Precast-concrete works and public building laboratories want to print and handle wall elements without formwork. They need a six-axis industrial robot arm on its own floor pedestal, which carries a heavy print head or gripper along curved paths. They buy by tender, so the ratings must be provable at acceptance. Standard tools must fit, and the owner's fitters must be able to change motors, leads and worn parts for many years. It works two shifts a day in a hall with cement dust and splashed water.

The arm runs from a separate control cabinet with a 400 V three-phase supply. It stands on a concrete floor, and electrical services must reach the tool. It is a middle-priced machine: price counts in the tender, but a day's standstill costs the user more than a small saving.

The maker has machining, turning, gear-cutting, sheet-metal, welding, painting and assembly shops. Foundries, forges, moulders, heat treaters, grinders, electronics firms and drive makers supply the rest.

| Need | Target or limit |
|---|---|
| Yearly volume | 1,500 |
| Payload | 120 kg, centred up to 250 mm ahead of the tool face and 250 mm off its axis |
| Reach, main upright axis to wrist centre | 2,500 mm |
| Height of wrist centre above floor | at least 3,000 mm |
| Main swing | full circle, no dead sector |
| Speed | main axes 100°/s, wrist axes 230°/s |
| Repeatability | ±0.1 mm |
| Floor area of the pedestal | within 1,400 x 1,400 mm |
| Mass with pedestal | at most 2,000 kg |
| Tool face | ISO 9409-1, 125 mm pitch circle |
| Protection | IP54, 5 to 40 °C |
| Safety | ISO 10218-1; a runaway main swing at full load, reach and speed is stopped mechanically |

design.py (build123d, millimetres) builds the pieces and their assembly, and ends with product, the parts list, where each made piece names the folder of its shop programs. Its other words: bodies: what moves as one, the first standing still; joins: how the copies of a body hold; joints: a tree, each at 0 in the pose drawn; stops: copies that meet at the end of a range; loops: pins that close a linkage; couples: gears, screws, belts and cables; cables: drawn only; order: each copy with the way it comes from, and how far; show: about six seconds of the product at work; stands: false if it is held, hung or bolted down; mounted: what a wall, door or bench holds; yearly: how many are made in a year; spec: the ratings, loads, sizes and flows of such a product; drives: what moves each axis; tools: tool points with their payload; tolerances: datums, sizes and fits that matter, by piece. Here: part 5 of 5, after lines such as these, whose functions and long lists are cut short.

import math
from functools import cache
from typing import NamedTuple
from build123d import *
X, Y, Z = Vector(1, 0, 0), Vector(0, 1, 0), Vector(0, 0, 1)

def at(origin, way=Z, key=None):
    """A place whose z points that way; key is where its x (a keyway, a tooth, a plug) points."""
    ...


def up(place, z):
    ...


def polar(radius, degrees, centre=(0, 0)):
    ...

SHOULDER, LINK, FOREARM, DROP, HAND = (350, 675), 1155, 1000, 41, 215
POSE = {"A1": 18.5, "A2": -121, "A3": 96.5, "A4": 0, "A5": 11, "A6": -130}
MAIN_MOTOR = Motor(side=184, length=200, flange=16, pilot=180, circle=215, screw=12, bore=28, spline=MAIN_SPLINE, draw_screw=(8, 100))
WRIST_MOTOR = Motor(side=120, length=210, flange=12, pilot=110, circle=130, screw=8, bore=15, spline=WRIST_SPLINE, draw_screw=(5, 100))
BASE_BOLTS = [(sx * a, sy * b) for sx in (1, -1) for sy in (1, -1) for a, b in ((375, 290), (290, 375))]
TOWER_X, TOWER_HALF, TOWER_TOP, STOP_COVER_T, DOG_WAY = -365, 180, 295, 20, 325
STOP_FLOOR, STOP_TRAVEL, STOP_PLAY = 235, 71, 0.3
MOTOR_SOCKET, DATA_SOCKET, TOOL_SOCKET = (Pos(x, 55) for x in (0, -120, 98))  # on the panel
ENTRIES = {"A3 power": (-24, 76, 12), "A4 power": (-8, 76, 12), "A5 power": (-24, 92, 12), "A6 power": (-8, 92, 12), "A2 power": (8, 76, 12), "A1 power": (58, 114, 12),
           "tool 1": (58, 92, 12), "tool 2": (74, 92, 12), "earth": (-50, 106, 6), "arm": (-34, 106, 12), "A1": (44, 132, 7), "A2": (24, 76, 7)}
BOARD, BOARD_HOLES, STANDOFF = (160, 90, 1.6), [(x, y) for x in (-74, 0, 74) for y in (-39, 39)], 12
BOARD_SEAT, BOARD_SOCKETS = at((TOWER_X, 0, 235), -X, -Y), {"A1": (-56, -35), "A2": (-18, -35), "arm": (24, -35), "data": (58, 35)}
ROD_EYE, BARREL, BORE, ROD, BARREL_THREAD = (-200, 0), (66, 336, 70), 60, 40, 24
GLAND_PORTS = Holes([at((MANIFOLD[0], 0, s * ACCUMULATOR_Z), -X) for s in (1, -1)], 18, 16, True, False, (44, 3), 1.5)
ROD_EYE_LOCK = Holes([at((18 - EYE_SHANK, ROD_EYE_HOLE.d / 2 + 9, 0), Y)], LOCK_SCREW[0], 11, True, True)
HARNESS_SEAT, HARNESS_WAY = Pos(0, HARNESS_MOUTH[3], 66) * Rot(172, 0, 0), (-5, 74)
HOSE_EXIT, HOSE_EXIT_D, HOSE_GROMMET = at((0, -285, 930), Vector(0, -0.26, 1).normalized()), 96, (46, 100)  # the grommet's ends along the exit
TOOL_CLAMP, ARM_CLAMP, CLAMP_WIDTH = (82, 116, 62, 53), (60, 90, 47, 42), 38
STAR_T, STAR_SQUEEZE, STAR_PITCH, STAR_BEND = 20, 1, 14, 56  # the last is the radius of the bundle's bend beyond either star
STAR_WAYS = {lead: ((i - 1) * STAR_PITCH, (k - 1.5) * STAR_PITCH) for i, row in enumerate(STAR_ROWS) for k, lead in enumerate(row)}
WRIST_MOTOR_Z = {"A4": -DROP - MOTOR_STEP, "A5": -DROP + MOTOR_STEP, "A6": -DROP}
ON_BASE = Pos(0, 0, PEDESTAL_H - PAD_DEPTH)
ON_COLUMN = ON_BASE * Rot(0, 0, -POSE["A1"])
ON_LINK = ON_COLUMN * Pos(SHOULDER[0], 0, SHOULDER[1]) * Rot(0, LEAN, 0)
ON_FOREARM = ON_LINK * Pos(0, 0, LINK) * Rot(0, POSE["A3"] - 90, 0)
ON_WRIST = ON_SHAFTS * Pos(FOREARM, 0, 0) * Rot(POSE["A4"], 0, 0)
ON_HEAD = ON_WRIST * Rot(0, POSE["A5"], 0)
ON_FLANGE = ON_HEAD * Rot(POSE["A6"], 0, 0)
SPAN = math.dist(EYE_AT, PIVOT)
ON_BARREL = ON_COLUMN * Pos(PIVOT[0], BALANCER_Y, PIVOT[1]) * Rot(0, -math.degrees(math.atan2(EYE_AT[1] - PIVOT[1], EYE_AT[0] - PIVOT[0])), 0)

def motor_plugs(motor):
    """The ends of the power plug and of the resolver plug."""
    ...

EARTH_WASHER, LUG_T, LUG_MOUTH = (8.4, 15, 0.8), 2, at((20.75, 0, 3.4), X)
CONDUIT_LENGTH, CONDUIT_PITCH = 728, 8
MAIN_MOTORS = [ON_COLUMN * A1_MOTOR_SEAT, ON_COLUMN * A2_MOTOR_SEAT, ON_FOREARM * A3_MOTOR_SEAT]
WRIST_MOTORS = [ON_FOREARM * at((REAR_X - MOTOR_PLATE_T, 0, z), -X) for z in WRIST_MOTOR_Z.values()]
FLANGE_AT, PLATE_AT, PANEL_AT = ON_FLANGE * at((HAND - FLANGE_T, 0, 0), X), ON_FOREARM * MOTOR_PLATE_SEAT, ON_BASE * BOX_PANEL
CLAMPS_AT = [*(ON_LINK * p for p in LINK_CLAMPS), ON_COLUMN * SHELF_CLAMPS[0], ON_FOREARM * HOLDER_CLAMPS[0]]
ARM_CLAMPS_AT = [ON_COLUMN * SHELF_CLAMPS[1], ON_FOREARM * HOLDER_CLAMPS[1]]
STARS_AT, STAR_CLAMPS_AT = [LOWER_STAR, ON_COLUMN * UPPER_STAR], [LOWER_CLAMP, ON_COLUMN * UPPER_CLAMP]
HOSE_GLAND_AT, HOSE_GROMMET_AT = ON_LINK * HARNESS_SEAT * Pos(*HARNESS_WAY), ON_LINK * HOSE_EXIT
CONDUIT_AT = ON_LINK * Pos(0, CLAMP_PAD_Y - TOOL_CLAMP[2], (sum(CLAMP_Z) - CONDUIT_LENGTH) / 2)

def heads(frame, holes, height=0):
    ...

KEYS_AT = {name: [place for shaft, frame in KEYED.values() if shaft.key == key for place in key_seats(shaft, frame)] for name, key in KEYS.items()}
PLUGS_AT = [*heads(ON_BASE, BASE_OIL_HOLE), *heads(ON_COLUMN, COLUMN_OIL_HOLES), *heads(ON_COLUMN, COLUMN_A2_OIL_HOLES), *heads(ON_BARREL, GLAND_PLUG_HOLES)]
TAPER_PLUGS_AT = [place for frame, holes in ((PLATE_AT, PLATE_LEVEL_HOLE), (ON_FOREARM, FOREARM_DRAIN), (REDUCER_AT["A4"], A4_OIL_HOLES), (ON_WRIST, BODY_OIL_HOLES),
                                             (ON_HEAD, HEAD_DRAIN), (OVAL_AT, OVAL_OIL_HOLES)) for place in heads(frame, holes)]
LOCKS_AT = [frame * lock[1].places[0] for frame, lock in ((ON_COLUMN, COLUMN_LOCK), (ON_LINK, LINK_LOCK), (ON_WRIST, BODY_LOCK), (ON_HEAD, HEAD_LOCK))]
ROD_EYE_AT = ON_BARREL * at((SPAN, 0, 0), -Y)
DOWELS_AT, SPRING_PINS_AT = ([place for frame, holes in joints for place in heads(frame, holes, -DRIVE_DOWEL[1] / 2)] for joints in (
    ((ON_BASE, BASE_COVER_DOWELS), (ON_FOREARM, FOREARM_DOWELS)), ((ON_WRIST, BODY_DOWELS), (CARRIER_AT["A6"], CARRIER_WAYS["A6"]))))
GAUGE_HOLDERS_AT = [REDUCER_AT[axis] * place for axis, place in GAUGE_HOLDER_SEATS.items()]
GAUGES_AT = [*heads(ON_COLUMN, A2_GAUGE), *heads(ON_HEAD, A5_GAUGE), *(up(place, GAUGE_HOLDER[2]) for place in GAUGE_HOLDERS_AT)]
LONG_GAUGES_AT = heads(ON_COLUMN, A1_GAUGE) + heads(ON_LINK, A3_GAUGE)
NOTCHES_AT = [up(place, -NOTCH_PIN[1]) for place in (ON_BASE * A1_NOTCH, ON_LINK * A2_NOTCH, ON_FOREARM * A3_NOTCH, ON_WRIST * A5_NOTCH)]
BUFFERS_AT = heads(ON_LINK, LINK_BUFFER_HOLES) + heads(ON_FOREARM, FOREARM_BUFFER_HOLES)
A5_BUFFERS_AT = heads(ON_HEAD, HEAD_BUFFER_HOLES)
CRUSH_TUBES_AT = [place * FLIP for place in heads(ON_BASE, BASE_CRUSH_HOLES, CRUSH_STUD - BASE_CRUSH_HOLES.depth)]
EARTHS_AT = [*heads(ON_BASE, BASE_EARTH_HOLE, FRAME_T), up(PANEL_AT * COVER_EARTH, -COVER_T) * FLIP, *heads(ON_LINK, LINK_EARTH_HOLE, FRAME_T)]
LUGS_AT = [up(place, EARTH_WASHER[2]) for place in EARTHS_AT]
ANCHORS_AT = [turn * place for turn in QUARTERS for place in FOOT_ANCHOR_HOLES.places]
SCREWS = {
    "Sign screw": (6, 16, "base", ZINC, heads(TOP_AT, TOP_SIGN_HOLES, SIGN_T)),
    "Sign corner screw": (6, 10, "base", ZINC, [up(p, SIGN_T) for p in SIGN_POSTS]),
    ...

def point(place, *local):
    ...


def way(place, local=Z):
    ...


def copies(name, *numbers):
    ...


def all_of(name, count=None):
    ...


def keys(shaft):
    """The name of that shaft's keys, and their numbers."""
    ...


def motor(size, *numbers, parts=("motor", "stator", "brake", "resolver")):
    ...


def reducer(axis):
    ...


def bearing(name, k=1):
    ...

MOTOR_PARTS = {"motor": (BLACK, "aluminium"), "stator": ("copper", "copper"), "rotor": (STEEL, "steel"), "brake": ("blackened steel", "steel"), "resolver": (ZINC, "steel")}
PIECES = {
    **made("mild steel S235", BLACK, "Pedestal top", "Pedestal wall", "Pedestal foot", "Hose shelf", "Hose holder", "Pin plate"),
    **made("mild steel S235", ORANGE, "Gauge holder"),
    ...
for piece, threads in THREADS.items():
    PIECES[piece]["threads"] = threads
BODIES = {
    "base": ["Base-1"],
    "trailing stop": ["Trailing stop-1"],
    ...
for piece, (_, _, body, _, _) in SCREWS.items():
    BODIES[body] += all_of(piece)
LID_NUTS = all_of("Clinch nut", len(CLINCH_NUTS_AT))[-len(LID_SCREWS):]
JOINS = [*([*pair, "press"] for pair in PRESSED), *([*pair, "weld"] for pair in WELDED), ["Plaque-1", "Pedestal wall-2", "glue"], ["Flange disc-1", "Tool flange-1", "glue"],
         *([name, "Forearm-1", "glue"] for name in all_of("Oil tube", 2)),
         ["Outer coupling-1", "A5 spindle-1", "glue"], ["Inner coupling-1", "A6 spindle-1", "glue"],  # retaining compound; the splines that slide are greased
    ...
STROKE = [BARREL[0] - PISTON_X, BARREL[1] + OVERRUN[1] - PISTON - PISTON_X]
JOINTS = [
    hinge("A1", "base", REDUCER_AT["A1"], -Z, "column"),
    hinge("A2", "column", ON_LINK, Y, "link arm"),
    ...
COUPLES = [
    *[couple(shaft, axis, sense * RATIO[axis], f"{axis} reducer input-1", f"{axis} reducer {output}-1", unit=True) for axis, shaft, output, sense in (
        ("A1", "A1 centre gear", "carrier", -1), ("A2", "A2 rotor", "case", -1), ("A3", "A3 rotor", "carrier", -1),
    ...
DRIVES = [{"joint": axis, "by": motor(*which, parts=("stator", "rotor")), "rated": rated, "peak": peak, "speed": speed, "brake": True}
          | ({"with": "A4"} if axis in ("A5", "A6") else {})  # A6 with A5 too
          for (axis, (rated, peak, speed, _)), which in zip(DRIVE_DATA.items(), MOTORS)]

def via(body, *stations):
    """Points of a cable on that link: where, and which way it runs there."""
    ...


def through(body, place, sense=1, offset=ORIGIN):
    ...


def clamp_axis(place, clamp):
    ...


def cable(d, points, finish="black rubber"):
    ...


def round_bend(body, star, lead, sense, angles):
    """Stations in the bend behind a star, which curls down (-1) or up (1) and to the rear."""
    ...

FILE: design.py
def up_a1(lead, turn=135):
    """From the grommet down into the pedestal, up through both stars and the guide tube, and so many degrees round the upper bend."""
    y, z, _ = ENTRIES[lead]
    return (via("base", ((TOWER_X + 10, y, z), X)) + round_bend("base", STARS_AT[0], lead, -1, range(180, -1, -45))
            + through("base", STARS_AT[0], 1, (*STAR_WAYS[lead], STAR_T / 2)) + through("column", STARS_AT[1], 1, (*STAR_WAYS[lead], -STAR_T / 2))
            + round_bend("column", STARS_AT[1], lead, 1, range(0, turn + 1, 45)))


def from_panel(socket, spot, lead, turn=135):
    return through("base", PANEL_AT * socket, -1, spot) + up_a1(lead, turn)


def from_board(socket, turn=135):
    y, z, d = ENTRIES[socket]
    return through("base", ON_BASE * BOARD_SEAT, 1, (*BOARD_SOCKETS[socket], STANDOFF + BOARD[2])) + via("base", ((TOWER_X - 36 - 2 * d, y, z / 2 + 101), -Z)) + up_a1(socket, turn)


def to_shelf(route, clamp, across, above=0):
    """One lead of a bundle, round the column's tail and into a hose."""
    return ([station for where, heading in route for station in through("column", ON_COLUMN * at(where, Vector(heading).normalized(), Z.cross(Vector(heading))), 1, (across, above, 0))]
            + through("column", clamp, -1, (across, -above, CLAMP_WIDTH / 2)))


def to_plug(body, place, kind, which):
    return through(body, place * motor_plugs(kind)[which], -1)


def from_holder(k):
    """One of the eight leads that leave the arm hose."""
    return through("forearm", ARM_FRONT, 1, (*polar(18, 45 * k), CLAMP_WIDTH / 2))


TOOL_REAR, TOOL_FRONT = (clamp_axis(place, TOOL_CLAMP) for place in CLAMPS_AT[2:])
ARM_REAR, ARM_FRONT = (clamp_axis(place, ARM_CLAMP) for place in ARM_CLAMPS_AT)
BEFORE_CLAMP, BEHIND_CLAMP = (0, 0, -CLAMP_WIDTH / 2), (0, 0, CLAMP_WIDTH / 2)
LEADS = (12, 7)  # a motor's power lead and its resolver lead
# Each hose is longer than its way at either end of its joint's range: the one across A2 has 1020 for a span of 950 at most
# Corrugated hoses bend to about twice their diameter, the cables to three times. Only the straight length on the link arm has its ribs
HOSES = [
    cable(80, through("column", TOOL_REAR, -1, BEHIND_CLAMP) + through("column", TOOL_REAR, -1, BEFORE_CLAMP)
          + via("column", ((-190, -438, 470), (0.96, -0.26, 0.1)), ((264, -512, 525), (0.62, 0.14, 0.77))) + through("link arm", CONDUIT_AT), "black plastic"),
    cable(80, through("link arm", up(CONDUIT_AT, CONDUIT_LENGTH)) + via("link arm", ((20, -490, LINK + 50), (0.25, -0.05, 1)))
          + via("forearm", ((230, -350, 235), (0.62, 0.75, 0.1))) + through("forearm", TOOL_FRONT, 1, BEFORE_CLAMP), "black plastic"),
    cable(58, through("column", ARM_REAR, -1, BEHIND_CLAMP) + via("column", ((130, -340, 432), (1, 0, 0.15)))
          + through("link arm", HOSE_GLAND_AT, -1) + through("link arm", HOSE_GLAND_AT, -1, (0, 0, -30)) + via("link arm", ((0, -276, 400), Z), ((0, -268, 800), Z))
          + [station for z in HOSE_GROMMET for station in through("link arm", up(HOSE_GROMMET_AT, z))] + via("link arm", ((-34, -320, LINK + 100), (0.16, 0.07, 1)))
          + via("forearm", ((61, -221, 251), (0.69, 0.71, 0.15))) + through("forearm", ARM_FRONT, 1, BEFORE_CLAMP) + through("forearm", ARM_FRONT, 1, BEHIND_CLAMP), "black plastic"),
]
TOOL_ROUTE = [((-330, 110, 490), (-1, 0.1, -0.3)), ((-520, -60, 452), (-0.2, -1, 0)), ((-490, -290, 455), (0.5, -1, 0))]
ARM_ROUTE = [((-315, 92, 462), (-1, 0.25, -0.3)), ((-450, -40, 425), -Y), ((-350, -240, 418), (1, -0.7, 0))]
HALF_LAY, ARM_POWER_LAY = 6.5, {"A3": (-1, 1), "A4": (1, 1), "A5": (-1, -1), "A6": (1, -1)}  # half the distance between leads that are tied together
# All leads through A1 are robot cable for 180 degrees of twist a metre. Between the stars they are neither sleeved nor tied, and lie untwisted at A1 = 0.
# Each is clamped there with 5 of slack, which isn't drawn
BUNDLES = [
    *[cable(12, from_panel(TOOL_SOCKET, (s * HALF_LAY, 0, -14), lead) + to_shelf(TOOL_ROUTE, TOOL_REAR, -s * HALF_LAY)) for lead, s in (("tool 1", -1), ("tool 2", 1))],
    *[cable(LEADS[0], from_panel(MOTOR_SOCKET, (s * HALF_LAY - 16, t * HALF_LAY, -22), f"{axis} power") + to_shelf(ARM_ROUTE, ARM_REAR, -s * HALF_LAY, t * HALF_LAY))
      for axis, (s, t) in ARM_POWER_LAY.items()],
    cable(6, from_panel(MOTOR_SOCKET, (-38, -8, -22), "earth") + to_shelf(ARM_ROUTE, ARM_REAR, 0, -15)),
    cable(12, from_board("arm") + to_shelf(ARM_ROUTE, ARM_REAR, -3 * HALF_LAY, -HALF_LAY)),
    cable(9, through("base", PANEL_AT * DATA_SOCKET, -1, (0, 0, -14)) + via("base", ((TOWER_X - 75, -95, 205), (0.3, 0.4, 1)))
          + through("base", ON_BASE * BOARD_SEAT, -1, (*BOARD_SOCKETS["data"], STANDOFF + BOARD[2]))),
]
LOWER_STARTS = [[from_panel(MOTOR_SOCKET, (x, y, -22), f"{axis} power", 0), from_board(axis, 0)] for axis, x, y in (("A1", 44, -8), ("A2", 8, 8))]
MOTOR_LEADS = [cable(d, points) for k, d in enumerate(LEADS) for points in (
    LOWER_STARTS[0][k] + via("column", ((-70, 35, 650 - 15 * k), (-1, 0.2 + 0.4 * k, 0)), ((-225, 85, 600 + 15 * k), Y)) + to_plug("column", MAIN_MOTORS[0], MAIN_MOTOR, k),
    LOWER_STARTS[1][k] + via("column", ((110, 125, 695 - 20 * k), (1, 0.7, 0))) + to_plug("column", MAIN_MOTORS[1], MAIN_MOTOR, k),
    from_holder(k) + via("forearm", ((330, 135 + 14 * k, 110), (0.1, 0.5, -1)), ((270, 150 + 14 * k, -90), (-1, 0, -0.5)), ((-60 - 20 * k, 130, -150), (-1, 0.1, -0.7)),
                         ((-74 - 10 * k, 205 + 10 * k, -230 - 10 * k), (1, 0.8, 0))) + to_plug("forearm", MAIN_MOTORS[2], MAIN_MOTOR, k),
    *[from_holder(2 + 2 * n + k) + via("forearm", ((200, 125 + 14 * k, 150 + 14 * n), (-1, 0.2, 0)), ((-130, 160 + 14 * k, 112 + 14 * n), (-1, 0.1, -0.3)),
                                       ((-300, 205, z + 50 - 40 * k), (-1, 0, -0.5))) + to_plug("forearm", place, WRIST_MOTOR, k)
      for n, (z, place) in enumerate(sorted(zip(WRIST_MOTOR_Z.values(), WRIST_MOTORS)))])]
EARTH_STARTS = [*(through("base", PANEL_AT * MOTOR_SOCKET, -1, (-48, y, -22)) for y in (-8, 8)),
                through("link arm", ON_LINK * HARNESS_SEAT * at((HARNESS_WAY[0] + 29, HARNESS_WAY[1] - 6, 12), X))]
EARTH_LEADS = [cable(6, start + through(start[0][0], lug * LUG_MOUTH, -1), "green plastic") for start, lug in zip(EARTH_STARTS, LUGS_AT)]
# The tool's sensor lead hangs in a loop at the shelf and cuts across the elbow; its spare length is wound round the hose
SENSOR_COIL = [["forearm", point(TOOL_FRONT, *polar(43 + z / 12, 90 * k - 90), -z), way(TOOL_FRONT, (*polar(1, 90 * k), z / 400))]
               for k, z in enumerate((96, 74, 62, 54, 48, 44, 41, 38, 35, 32, 29, 26, 23))]
SENSOR_LEAD = cable(7, through("column", TOOL_REAR, -1, (46, 0, -CLAMP_WIDTH / 2))
                    + via("column", ((-22, -463, 509), (0.6, -1, 0)), ((85, -554, 462), (0.6, -0.2, -1)), ((146, -488, 388), (1, 0.6, 0)), ((189, -393, 463), (-0.2, 0.1, 1)))
                    + via("link arm", ((-110, -475, 130), (0.15, -0.1, 1)), ((-55, -490, 440), (0.05, 0.05, 1)), ((-73, -420, 916), (0, 0.2, 1)), ((30, -402, 940), (1, 0.2, 0.55)))
                    + via("forearm", ((230, -235, 200), (0.2, 0.45, 0.7))) + SENSOR_COIL, "dark grey plastic")


def put(names, place=None, heading=Z, travel=60):
    step = {"put": [names] if isinstance(names, str) else names}
    return step | ({"from": way(place, heading), "travel": travel} if place else {})


def group(name, first, *steps):
    return {"group": name, "steps": [put(first), *steps]}


def fit(name, places, numbers=None, travel=30):
    """Copies that go in along their own axes: one step for each direction."""
    ways = {}
    for k in numbers or range(1, len(places) + 1):
        ways.setdefault(tuple(way(places[k - 1])), []).append(k)
    return [put(copies(name, *ks), places[ks[0] - 1], Z, travel) for ks in ways.values()]


def fasten(*names):
    return [step for name in names for step in fit(name, SCREWS[name][4], travel=SCREWS[name][1] + 3)]


def by_window(names, *off_seat):
    """The way from the clamp bar up to the pedestal's open window, and out."""
    return {"put": names, "path": [*off_seat, [0, 0, 145], [0, 600, 0]]}


def key_in(shaft):
    name, numbers = keys(shaft)
    return fit(name, KEYS_AT[name], numbers, 6)


def earth(k):
    return [*fit("Earth washer", EARTHS_AT, [k]), *fit("Earth lug", LUGS_AT, [k])]


def whole_motor(size, k):
    return motor(size, k, parts=MOTOR_PARTS)


FLOOR = Pos()
BALANCER_GROUPS = [
    group("piston", "Piston rod-1", put("Piston band-1", ON_BARREL, -X, 30), put("Piston seal-1", ON_BARREL, -X, 20)),
    group("counterbalance", "Cylinder head-1", put("Rod band-1", ON_BARREL, -X, 80), put("Rod seal-1", ON_BARREL, X, 30), put("Wiper-1", ON_BARREL, X, 12),
          put("Barrel seal-1", ON_BARREL, -X, 15), put("@piston", ON_BARREL, -X, 400), put("Barrel-1", ON_BARREL, -X, 300),
          put("Barrel nut-1", ON_BARREL, -X), put("Cylinder eye-1", ON_BARREL, -X), put("Rod eye-1", ON_BARREL, X), *fit("Lock screw", heads(ROD_EYE_AT, ROD_EYE_LOCK)),
          put(bearing("Pivot", 1), ON_BARREL, -Y), put(bearing("Pivot", 2), ON_BARREL, -Y), put("Fork washer-1", ON_BARREL, -Y), put("Fork washer-2", ON_BARREL, Y),
          put("Breather-1", ON_BARREL, -Z, 20), put("Filling valve-1", ON_BARREL, -Y),
          put(all_of("Accumulator", 2), ON_BARREL, -X, 20), put("Pressure gauge-1", ON_BARREL, Y), *fit("Oil plug", PLUGS_AT, (6, 7))),
    group("harness plate", "Harness plate-1", put("Hose gland-1", HOSE_GLAND_AT, -Z), *fasten("Gland screw")),
    group("link arm", "Link arm-1", *fit("Notch pin", NOTCHES_AT, [2]), put(reducer("A2"), ON_LINK, Y, 80), *fasten("A2 case screw"),
          put("@counterbalance", ON_BARREL, -X, 200),
          put("Pivot pin-2", ON_LINK, -Y, 210), put("Pin plate-2", ON_LINK, -Y, 70), *fasten("Front pin screw"), *fit("Long gauge", LONG_GAUGES_AT, [2], 70),
          *fit("Set screw", LOCKS_AT, [2], 50), *fit("Buffer", BUFFERS_AT, (1, 2), 20),
          put("@harness plate", HOSE_GLAND_AT, Z, 40), *earth(3), put("Hose grommet-1", HOSE_GROMMET_AT, Z, 100),
          *fasten("Harness screw", "Link earth screw", "Grommet screw")),
]
COLUMN_GROUPS = [
    group("base", "Base-1", put("A1 seal-1", ON_BASE), *fit("Oil plug", PLUGS_AT, [1]), *fit("Crush tube", CRUSH_TUBES_AT), put("Trailing stop-1", ON_BASE, Z, 70),
          *fit("Dowel", DOWELS_AT, (1, 2)), put("Stop cover-1", ON_BASE), *fasten("Stop cover screw"), *fit("Notch pin", NOTCHES_AT, [1])),
    # Two guide studs in the carrier's threads centre the base until its pilot enters
    group("column", "Column-1", put("Guide tube-1", ON_COLUMN, Z, 220), put(reducer("A1"), ON_BASE, -Z, 200), *fasten("A1 case screw"), put("Stop dog-1", ON_BASE, -Z),
          *fasten("Dog screw"), put("@base", ON_BASE, -Z, 150), *fasten("A1 carrier screw"), *fit("Oil plug", PLUGS_AT, (2, 3, 4, 5)),
          *fit("Long gauge", LONG_GAUGES_AT, [1], 70), *fit("Zeroing gauge", GAUGES_AT, [1])),
    group("A1 drive", whole_motor("Main", 1), put("A1 pinion-1", MAIN_MOTORS[0], -Z), *fasten("A1 pinion screw")),
    group("box frame", "Box frame-1", put(copies("Clinch nut", 1, 2), ON_BASE, -Y, 10), put(copies("Clinch nut", 3, 4), ON_BASE, Y, 10),
          put(all_of("Standoff", len(BOARD_HOLES)), ON_BASE, -X), put("Resolver board-1", ON_BASE, -X), *fasten("Board screw"),
          put(["Lower box seal-1", "Upper box seal-1"], ON_BASE, -X, 210)),
    group("box cover", "Box cover-1", put(LID_NUTS, PANEL_AT, -Z, 10), put(["Motor socket-1", *all_of("Round socket", 2)], PANEL_AT), *fasten("Socket screw"),
          put([*all_of("Socket nut", 4), *all_of("Lock nut", 2)], PANEL_AT, -Z, 30), put("Earth screw-2", ON_BASE, -Y), *earth(2), put("Earth nut-1", ON_BASE, Y, 30)),
]
FOREARM_GROUP = group(
    "forearm", "Forearm-1", put([*all_of("Bulkhead plug", 3), *copies("Dowel", 3, 4)], ON_FOREARM, -X, 100), *fit("Notch pin", NOTCHES_AT, [3]),
    put(all_of("Oil tube", 2), ON_FOREARM, -Y, 220), put("Quill seal-2", ON_FOREARM, -Y), put("A3 quill-1", ON_FOREARM, -Y, 280),
    put(reducer("A3"), ON_FOREARM, -Y), *fasten("A3 case screw"), put(all_of("A3 plug", 2), ON_FOREARM, Y), put(whole_motor("Main", 3), ON_FOREARM, Y), *fasten("A3 motor screw"),
    put(reducer("A4"), ON_FOREARM, X), *fasten("A4 case screw"), *fit("Buffer", BUFFERS_AT, (3, 4), 20), put("Hose holder-1", ON_FOREARM), *fasten("Holder screw"))
WRIST_GROUPS = [
    group("A6 spindle", "A6 spindle-1", put(bearing("A6"), ON_WRIST, X), put("Small shim-1", ON_WRIST, X), *key_in("A6 spindle-1"), put("Small mitre gear-1", ON_WRIST, X)),
    group("neck", "A5 spindle-1", put(bearing("A5", 2), ON_WRIST, -X), put("Neck sleeve-1", ON_WRIST, X, 230), put("Neck seal-1", ON_WRIST, X), put(bearing("A5", 3), ON_WRIST, X),
          put("A5 shim-1", ON_WRIST, X), *key_in("A5 spindle-1"), put("Large mitre gear-1", ON_WRIST, X),
          put("@A6 spindle", ON_WRIST, X, 260), put(bearing("Steady", 1), ON_WRIST, -X), put("A6 seal-1", ON_WRIST, -X),
          put("Inner coupling-1", ON_WRIST, -X), put("Outer coupling-1", ON_WRIST, -X, 90)),
    *[group(f"cartridge {k}", f"Cross shaft-{k}", put(bearing("Cross", 2 * k - 1), ON_WRIST, -Y), put(f"Bearing cartridge-{k}", ON_WRIST, Y, 90),
            put(bearing("Cross", 2 * k), ON_WRIST, Y), put(f"Small shim-{2 * k}", ON_WRIST, -Y), put(f"Small shim-{2 * k + 1}", ON_WRIST, Y),
            *key_in(f"Cross shaft-{k}"), put(f"Small mitre gear-{k + 1}", ON_WRIST, -Y)) for k in (1, 2)],
    # The A5 carrier stands on an anvil whose posts pass through the lid's screw holes; later its screws draw the pins into the wrist body
    group("A5 reducer", reducer("A5"), put(copies("Spring pin", 1, 2, 3, 4), ON_WRIST, Y), put("Large mitre gear-2", ON_WRIST, Y)),
    group("A6 reducer", reducer("A6"), put("Small mitre gear-4", ON_HEAD, -X), *fit("Spring pin", SPRING_PINS_AT, (5, 6, 7))),
    group("idler", "Idler gear-1", put(bearing("Cross", 5), ON_HEAD, Y)),
    group("wrist", "Wrist body-1", put("@neck", ON_WRIST, -X, 260), *fit("Notch pin", NOTCHES_AT, [4])),
]
HEAD_STEPS = [
    put("Wrist head-1", ON_HEAD, X, 200), put("@cartridge 1", ON_HEAD, Y, 100), put("Head seal-1", ON_HEAD, Y), put(bearing("Head"), ON_HEAD, Y),
    put("@A5 reducer", ON_HEAD, -Y, 100), *fasten("A5 carrier screw", "A5 case screw"),
    put("@cartridge 2", ON_HEAD, Y, 100), put("@A6 reducer", ON_HEAD, X), *fasten("A6 case screw"), put("Idler stud-1", ON_HEAD, Y), put("@idler", ON_HEAD, Y),
    put(all_of("Head gear", 2), ON_HEAD, Y), put("Tool flange-1", ON_HEAD, X), *fasten("Flange screw"), put("Flange disc-1", ON_HEAD, X),
    *fit("Set screw", LOCKS_AT, (3, 4), 40), *fit("A5 buffer", A5_BUFFERS_AT, travel=20),
]
# With the wrist in place the long shafts go in from behind, one at a time, each turned by hand until its spline enters
GEAR_CASE_STEPS = [
    group("A4 tube", "A4 tube-1", put(bearing("A4"), ON_FOREARM, -X), put("A4 shim-1", ON_FOREARM, -X), *key_in("A4 tube-1")),
    group("retainer", "Bearing retainer-1", put("A4 seal-1", ON_FOREARM, -X)),
    group("A5 tube", "A5 tube-1", put(bearing("A5"), ON_FOREARM, -X), *key_in("A5 tube-1")),
    group("motor plate", "Motor plate-1", put("A5 seal-2", ON_FOREARM, -X)),
    group("A6 shaft", "A6 shaft-1", put(bearing("Steady", 2), ON_FOREARM, X, 470), put("Steady sleeve-1", ON_FOREARM, X, 470)),
    *[group(f"{axis} drive", f"Motor quill-{k}", *key_in(f"Motor quill-{k}"), put(f"A4 pinion-{k}", ON_FOREARM, X), put(whole_motor("Wrist", k), ON_FOREARM, -X),
            *fasten(f"{axis} pinion screw")) for k, axis in ((1, "A4"), (2, "A5"))],
    put("@A4 tube", ON_FOREARM, -X, 900), put("@retainer", ON_FOREARM, -X, 90), *fasten("Retainer screw"), put("A4 wheel-1", ON_FOREARM, -X, 90),
    put("@A5 tube", ON_FOREARM, -X, 900), *[put(name, ON_FOREARM, -X) for name in ("Snap ring-1", "A5 seal-1", "A5 wheel-1", "@motor plate")], *fasten("Motor plate screw"),
    put("@A6 shaft", ON_FOREARM, -X, 950), put(whole_motor("Wrist", 3), ON_FOREARM, -X),
    put("@A4 drive", ON_FOREARM, -X, 80), put("@A5 drive", ON_FOREARM, -X, 80), *fasten("Wrist motor screw"),
]
ORDER = [
    put(all_of("Pedestal foot", 4)), *[put(name, FLOOR, Z, 550) for name in all_of("Pedestal wall", 4)], put("Clamp bar-1", FLOOR, Z, 500), put("Pedestal top-1", FLOOR),
    *[put(all_of(name, len(ANCHORS_AT)), FLOOR, Z, 80) for name in ("Anchor", "Anchor washer", "Anchor nut")],
    *[put(all_of(f"Levelling {name}", 4), FLOOR) for name in ("nut", "washer", "bolt")],
    put("Sign-1", FLOOR, -Y), *fasten("Sign screw", "Sign corner screw"), put(all_of("Sign nut", 2), FLOOR, Y, 20), put("Plaque-1", FLOOR, X),
    put(all_of("Base dowel", 2), FLOOR), *COLUMN_GROUPS, put("@column", FLOOR), put(all_of("Base washer", len(BASE_BOLTS)), FLOOR), put(all_of("Base bolt", len(BASE_BOLTS)), FLOOR, Z, 70),
    # The leads are drawn through A1 and clamped while its motor is still off; hands reach the lower star through the pedestal's windows
    by_window(["Star clamp-1"], [0, 10, 0]), by_window(["Cable star-1"]), by_window(all_of("Lower clamp screw"), [0, 140, 0]),
    *fit("Star clamp", STAR_CLAMPS_AT, [2], 130), *fit("Cable star", STARS_AT, [2], 40), *fasten("Upper clamp screw"),
    put("@A1 drive", FLOOR, Z, 70), *fasten("A1 motor screw"), put("Hose shelf-1", ON_COLUMN, -Y), *fasten("Shelf screw"),
    *BALANCER_GROUPS, put("@link arm", ON_COLUMN, -Y, 400), *fasten("A2 carrier screw"), put("Pivot pin-1", ON_COLUMN, -Y, 160), put("Pin plate-1", ON_COLUMN, -Y), *fasten("Rear pin screw"),
    *fit("Set screw", LOCKS_AT, [1], 50), put("A2 quill-1", ON_COLUMN, Y, 180), put("Quill seal-1", ON_COLUMN, Y, 120), put(whole_motor("Main", 2), ON_COLUMN, Y, 120), *fasten("A2 motor screw"),
    FOREARM_GROUP, put("@forearm", ON_LINK, Y), *fasten("A3 carrier screw"),
    *WRIST_GROUPS, put("@wrist", ON_WRIST, X, 90), *fasten("A4 carrier screw"), *HEAD_STEPS,
    put("Round cap-1", ON_HEAD, -Y), put(all_of("Cap plug", 2), ON_HEAD, -Y), put("Oval cover-1", ON_HEAD, Y), *fasten("Cap screw", "Oval cover screw"),
    *GEAR_CASE_STEPS, *fit("Taper plug", TAPER_PLUGS_AT), put("Vent plug-1", ON_FOREARM), put("Filler plug-1", ON_HEAD, -Y),
    *fit("Gauge holder", GAUGE_HOLDERS_AT), *fasten("A4 gauge screw", "A6 gauge screw"), *fit("Zeroing gauge", GAUGES_AT, (2, 3, 4)),
    *fit("Tool hose clamp", CLAMPS_AT, (1, 2, 4)), put("Arm hose clamp-2", ON_FOREARM), put("Conduit-1", ON_LINK, Z, 760), put("Hose end-1", TOOL_FRONT),
    *fasten("Link clamp screw", "Holder long screw", "Holder short screw"),
    put("Arm hose clamp-1", ON_COLUMN, -Y, 250), put("Tool hose clamp-3", ON_COLUMN, -Y, 250),
    {"put": [*all_of("Shelf long screw"), *all_of("Shelf short screw")], "path": [[0, 0, 140], [350 * v for v in way(ON_COLUMN, -Y)]]},
    put("Cable grommet-1", ON_BASE, -X, 30), put("@box frame", ON_BASE, -X), *fasten("Box screw"), *earth(1), put("Earth screw-1", ON_BASE, -X, 25),
    put("@box cover", ON_BASE, -X, 250), *fasten("Box cover screw"),
    put("Lid gasket-1", PANEL_AT), put("Box lid-1", PANEL_AT), *fasten("Box lid screw"),  # once the leads are plugged in
]


def nozzle_down(a1, a2, a3, seconds, **more):
    angles = {"A1": a1, "A2": a2, "A3": a3, "A4": 0, "A5": 90 - a2 - a3, "A6": a1}
    return {"move": {axis: angle - POSE[axis] for axis, angle in angles.items()}, "seconds": seconds, **more}


SHOW = [nozzle_down(-35, -50, 95, 1.3), nozzle_down(55, -50, 95, 1.2, steady=True), nozzle_down(55, -62, 122, 0.5), nozzle_down(-35, -62, 122, 1.2, steady=True),
        {"move": {"A1": -30, "A2": 30, "A3": -10, "A4": 170, "A5": -100, "A6": 180}, "seconds": 1.2}, {"move": dict.fromkeys(POSE, 0), "seconds": 1}]
product = {
    "name": "Six-axis industrial robot, 120 kg, 2500 mm reach, on a pedestal",
    "yearly": 1500,
    "pieces": PIECES,
    "bodies": BODIES,
    "joins": JOINS,
    # Each pair is screwed together, its dowel holes are drilled and reamed through both, and it is marked, parted, washed and kept as a pair
    "tolerances": {"together": [["Base", "Stop cover"], ["Forearm", "Motor plate"]]},
    "joints": JOINTS,
    "loops": [{"between": ["piston", "link arm"], "at": point(ON_BARREL, SPAN, 0, 0), "axis": way(ON_BARREL, Y)}],
    "couples": COUPLES,
    "stops": [*({"joint": "trailing stop", "at": s * STOP_TRAVEL, "between": ["Trailing stop-1", f"Crush tube-{k}"]} for s, k in ((1, 1), (-1, 2))),
              *({"joint": "piston", "at": end, "between": ["Piston rod-1", other]} for end, other in zip(STROKE, ("Cylinder eye-1", "Cylinder head-1")))],
    "drives": DRIVES,
    "tools": [{"on": "Tool flange-1", "at": point(ON_FLANGE, HAND, 0, 0), "payload_kg": 120}],
    # Supply, from the control cabinet (400 V three-phase, with the fuses of every rail; not drawn):
    #   six inverters on a 600 V bus, 40 A peak (A1 to A3) and 20 A peak (A4 to A6), with earth, come in at the motor socket;
    #   24 V, 6 A for the six brakes comes in there too; the cabinet's stop buttons cut it and the inverters;
    #   24 V, 0.5 A for the resolver board, and its data line, come in at round socket 1; tool signals at round socket 2.
    # Each motor has a power lead (phases, earth, brake; 4 mm2 for A1 to A3) and a resolver lead (exciter, sine, cosine, thermometer) to the board.
    # Earth goes from the motor socket to lugs on the base and the box cover, by a lead of its own to a lug on the link arm,
    # and through each motor to the casting that carries it.
    # The power leads of A3 to A6 run singly to the arm hose, their resolver leads as one trunk; all part at the forearm's clamp.
    "cables": [*HOSES, *BUNDLES, *MOTOR_LEADS, SENSOR_LEAD, *EARTH_LEADS],
    "order": ORDER,
    "show": SHOW,
    "stands": False,
    "mounted": [*all_of("Pedestal foot", 4), *all_of("Anchor", len(ANCHORS_AT))],
    "spec": {"grams": 1_660_000,
             "flows": [{"of": "oil", "bar": 200, "in": point(place, 0, 0, 20), "out": point(ON_BARREL, BARREL[1] - 10, 0, (BORE + ROD) / 4), "bore": 6} for place in heads(ON_BARREL, GLAND_PORTS)],
             "mates": [["Tool flange-1", "PCD 125"]],
             "loads": [{"on": "Tool flange-1", "newtons": 1180, "way": [0, 0, -1], "at": point(ON_FLANGE, HAND, 0, 0)}, {"in": "Barrel-1", "bar": 200}]},
}
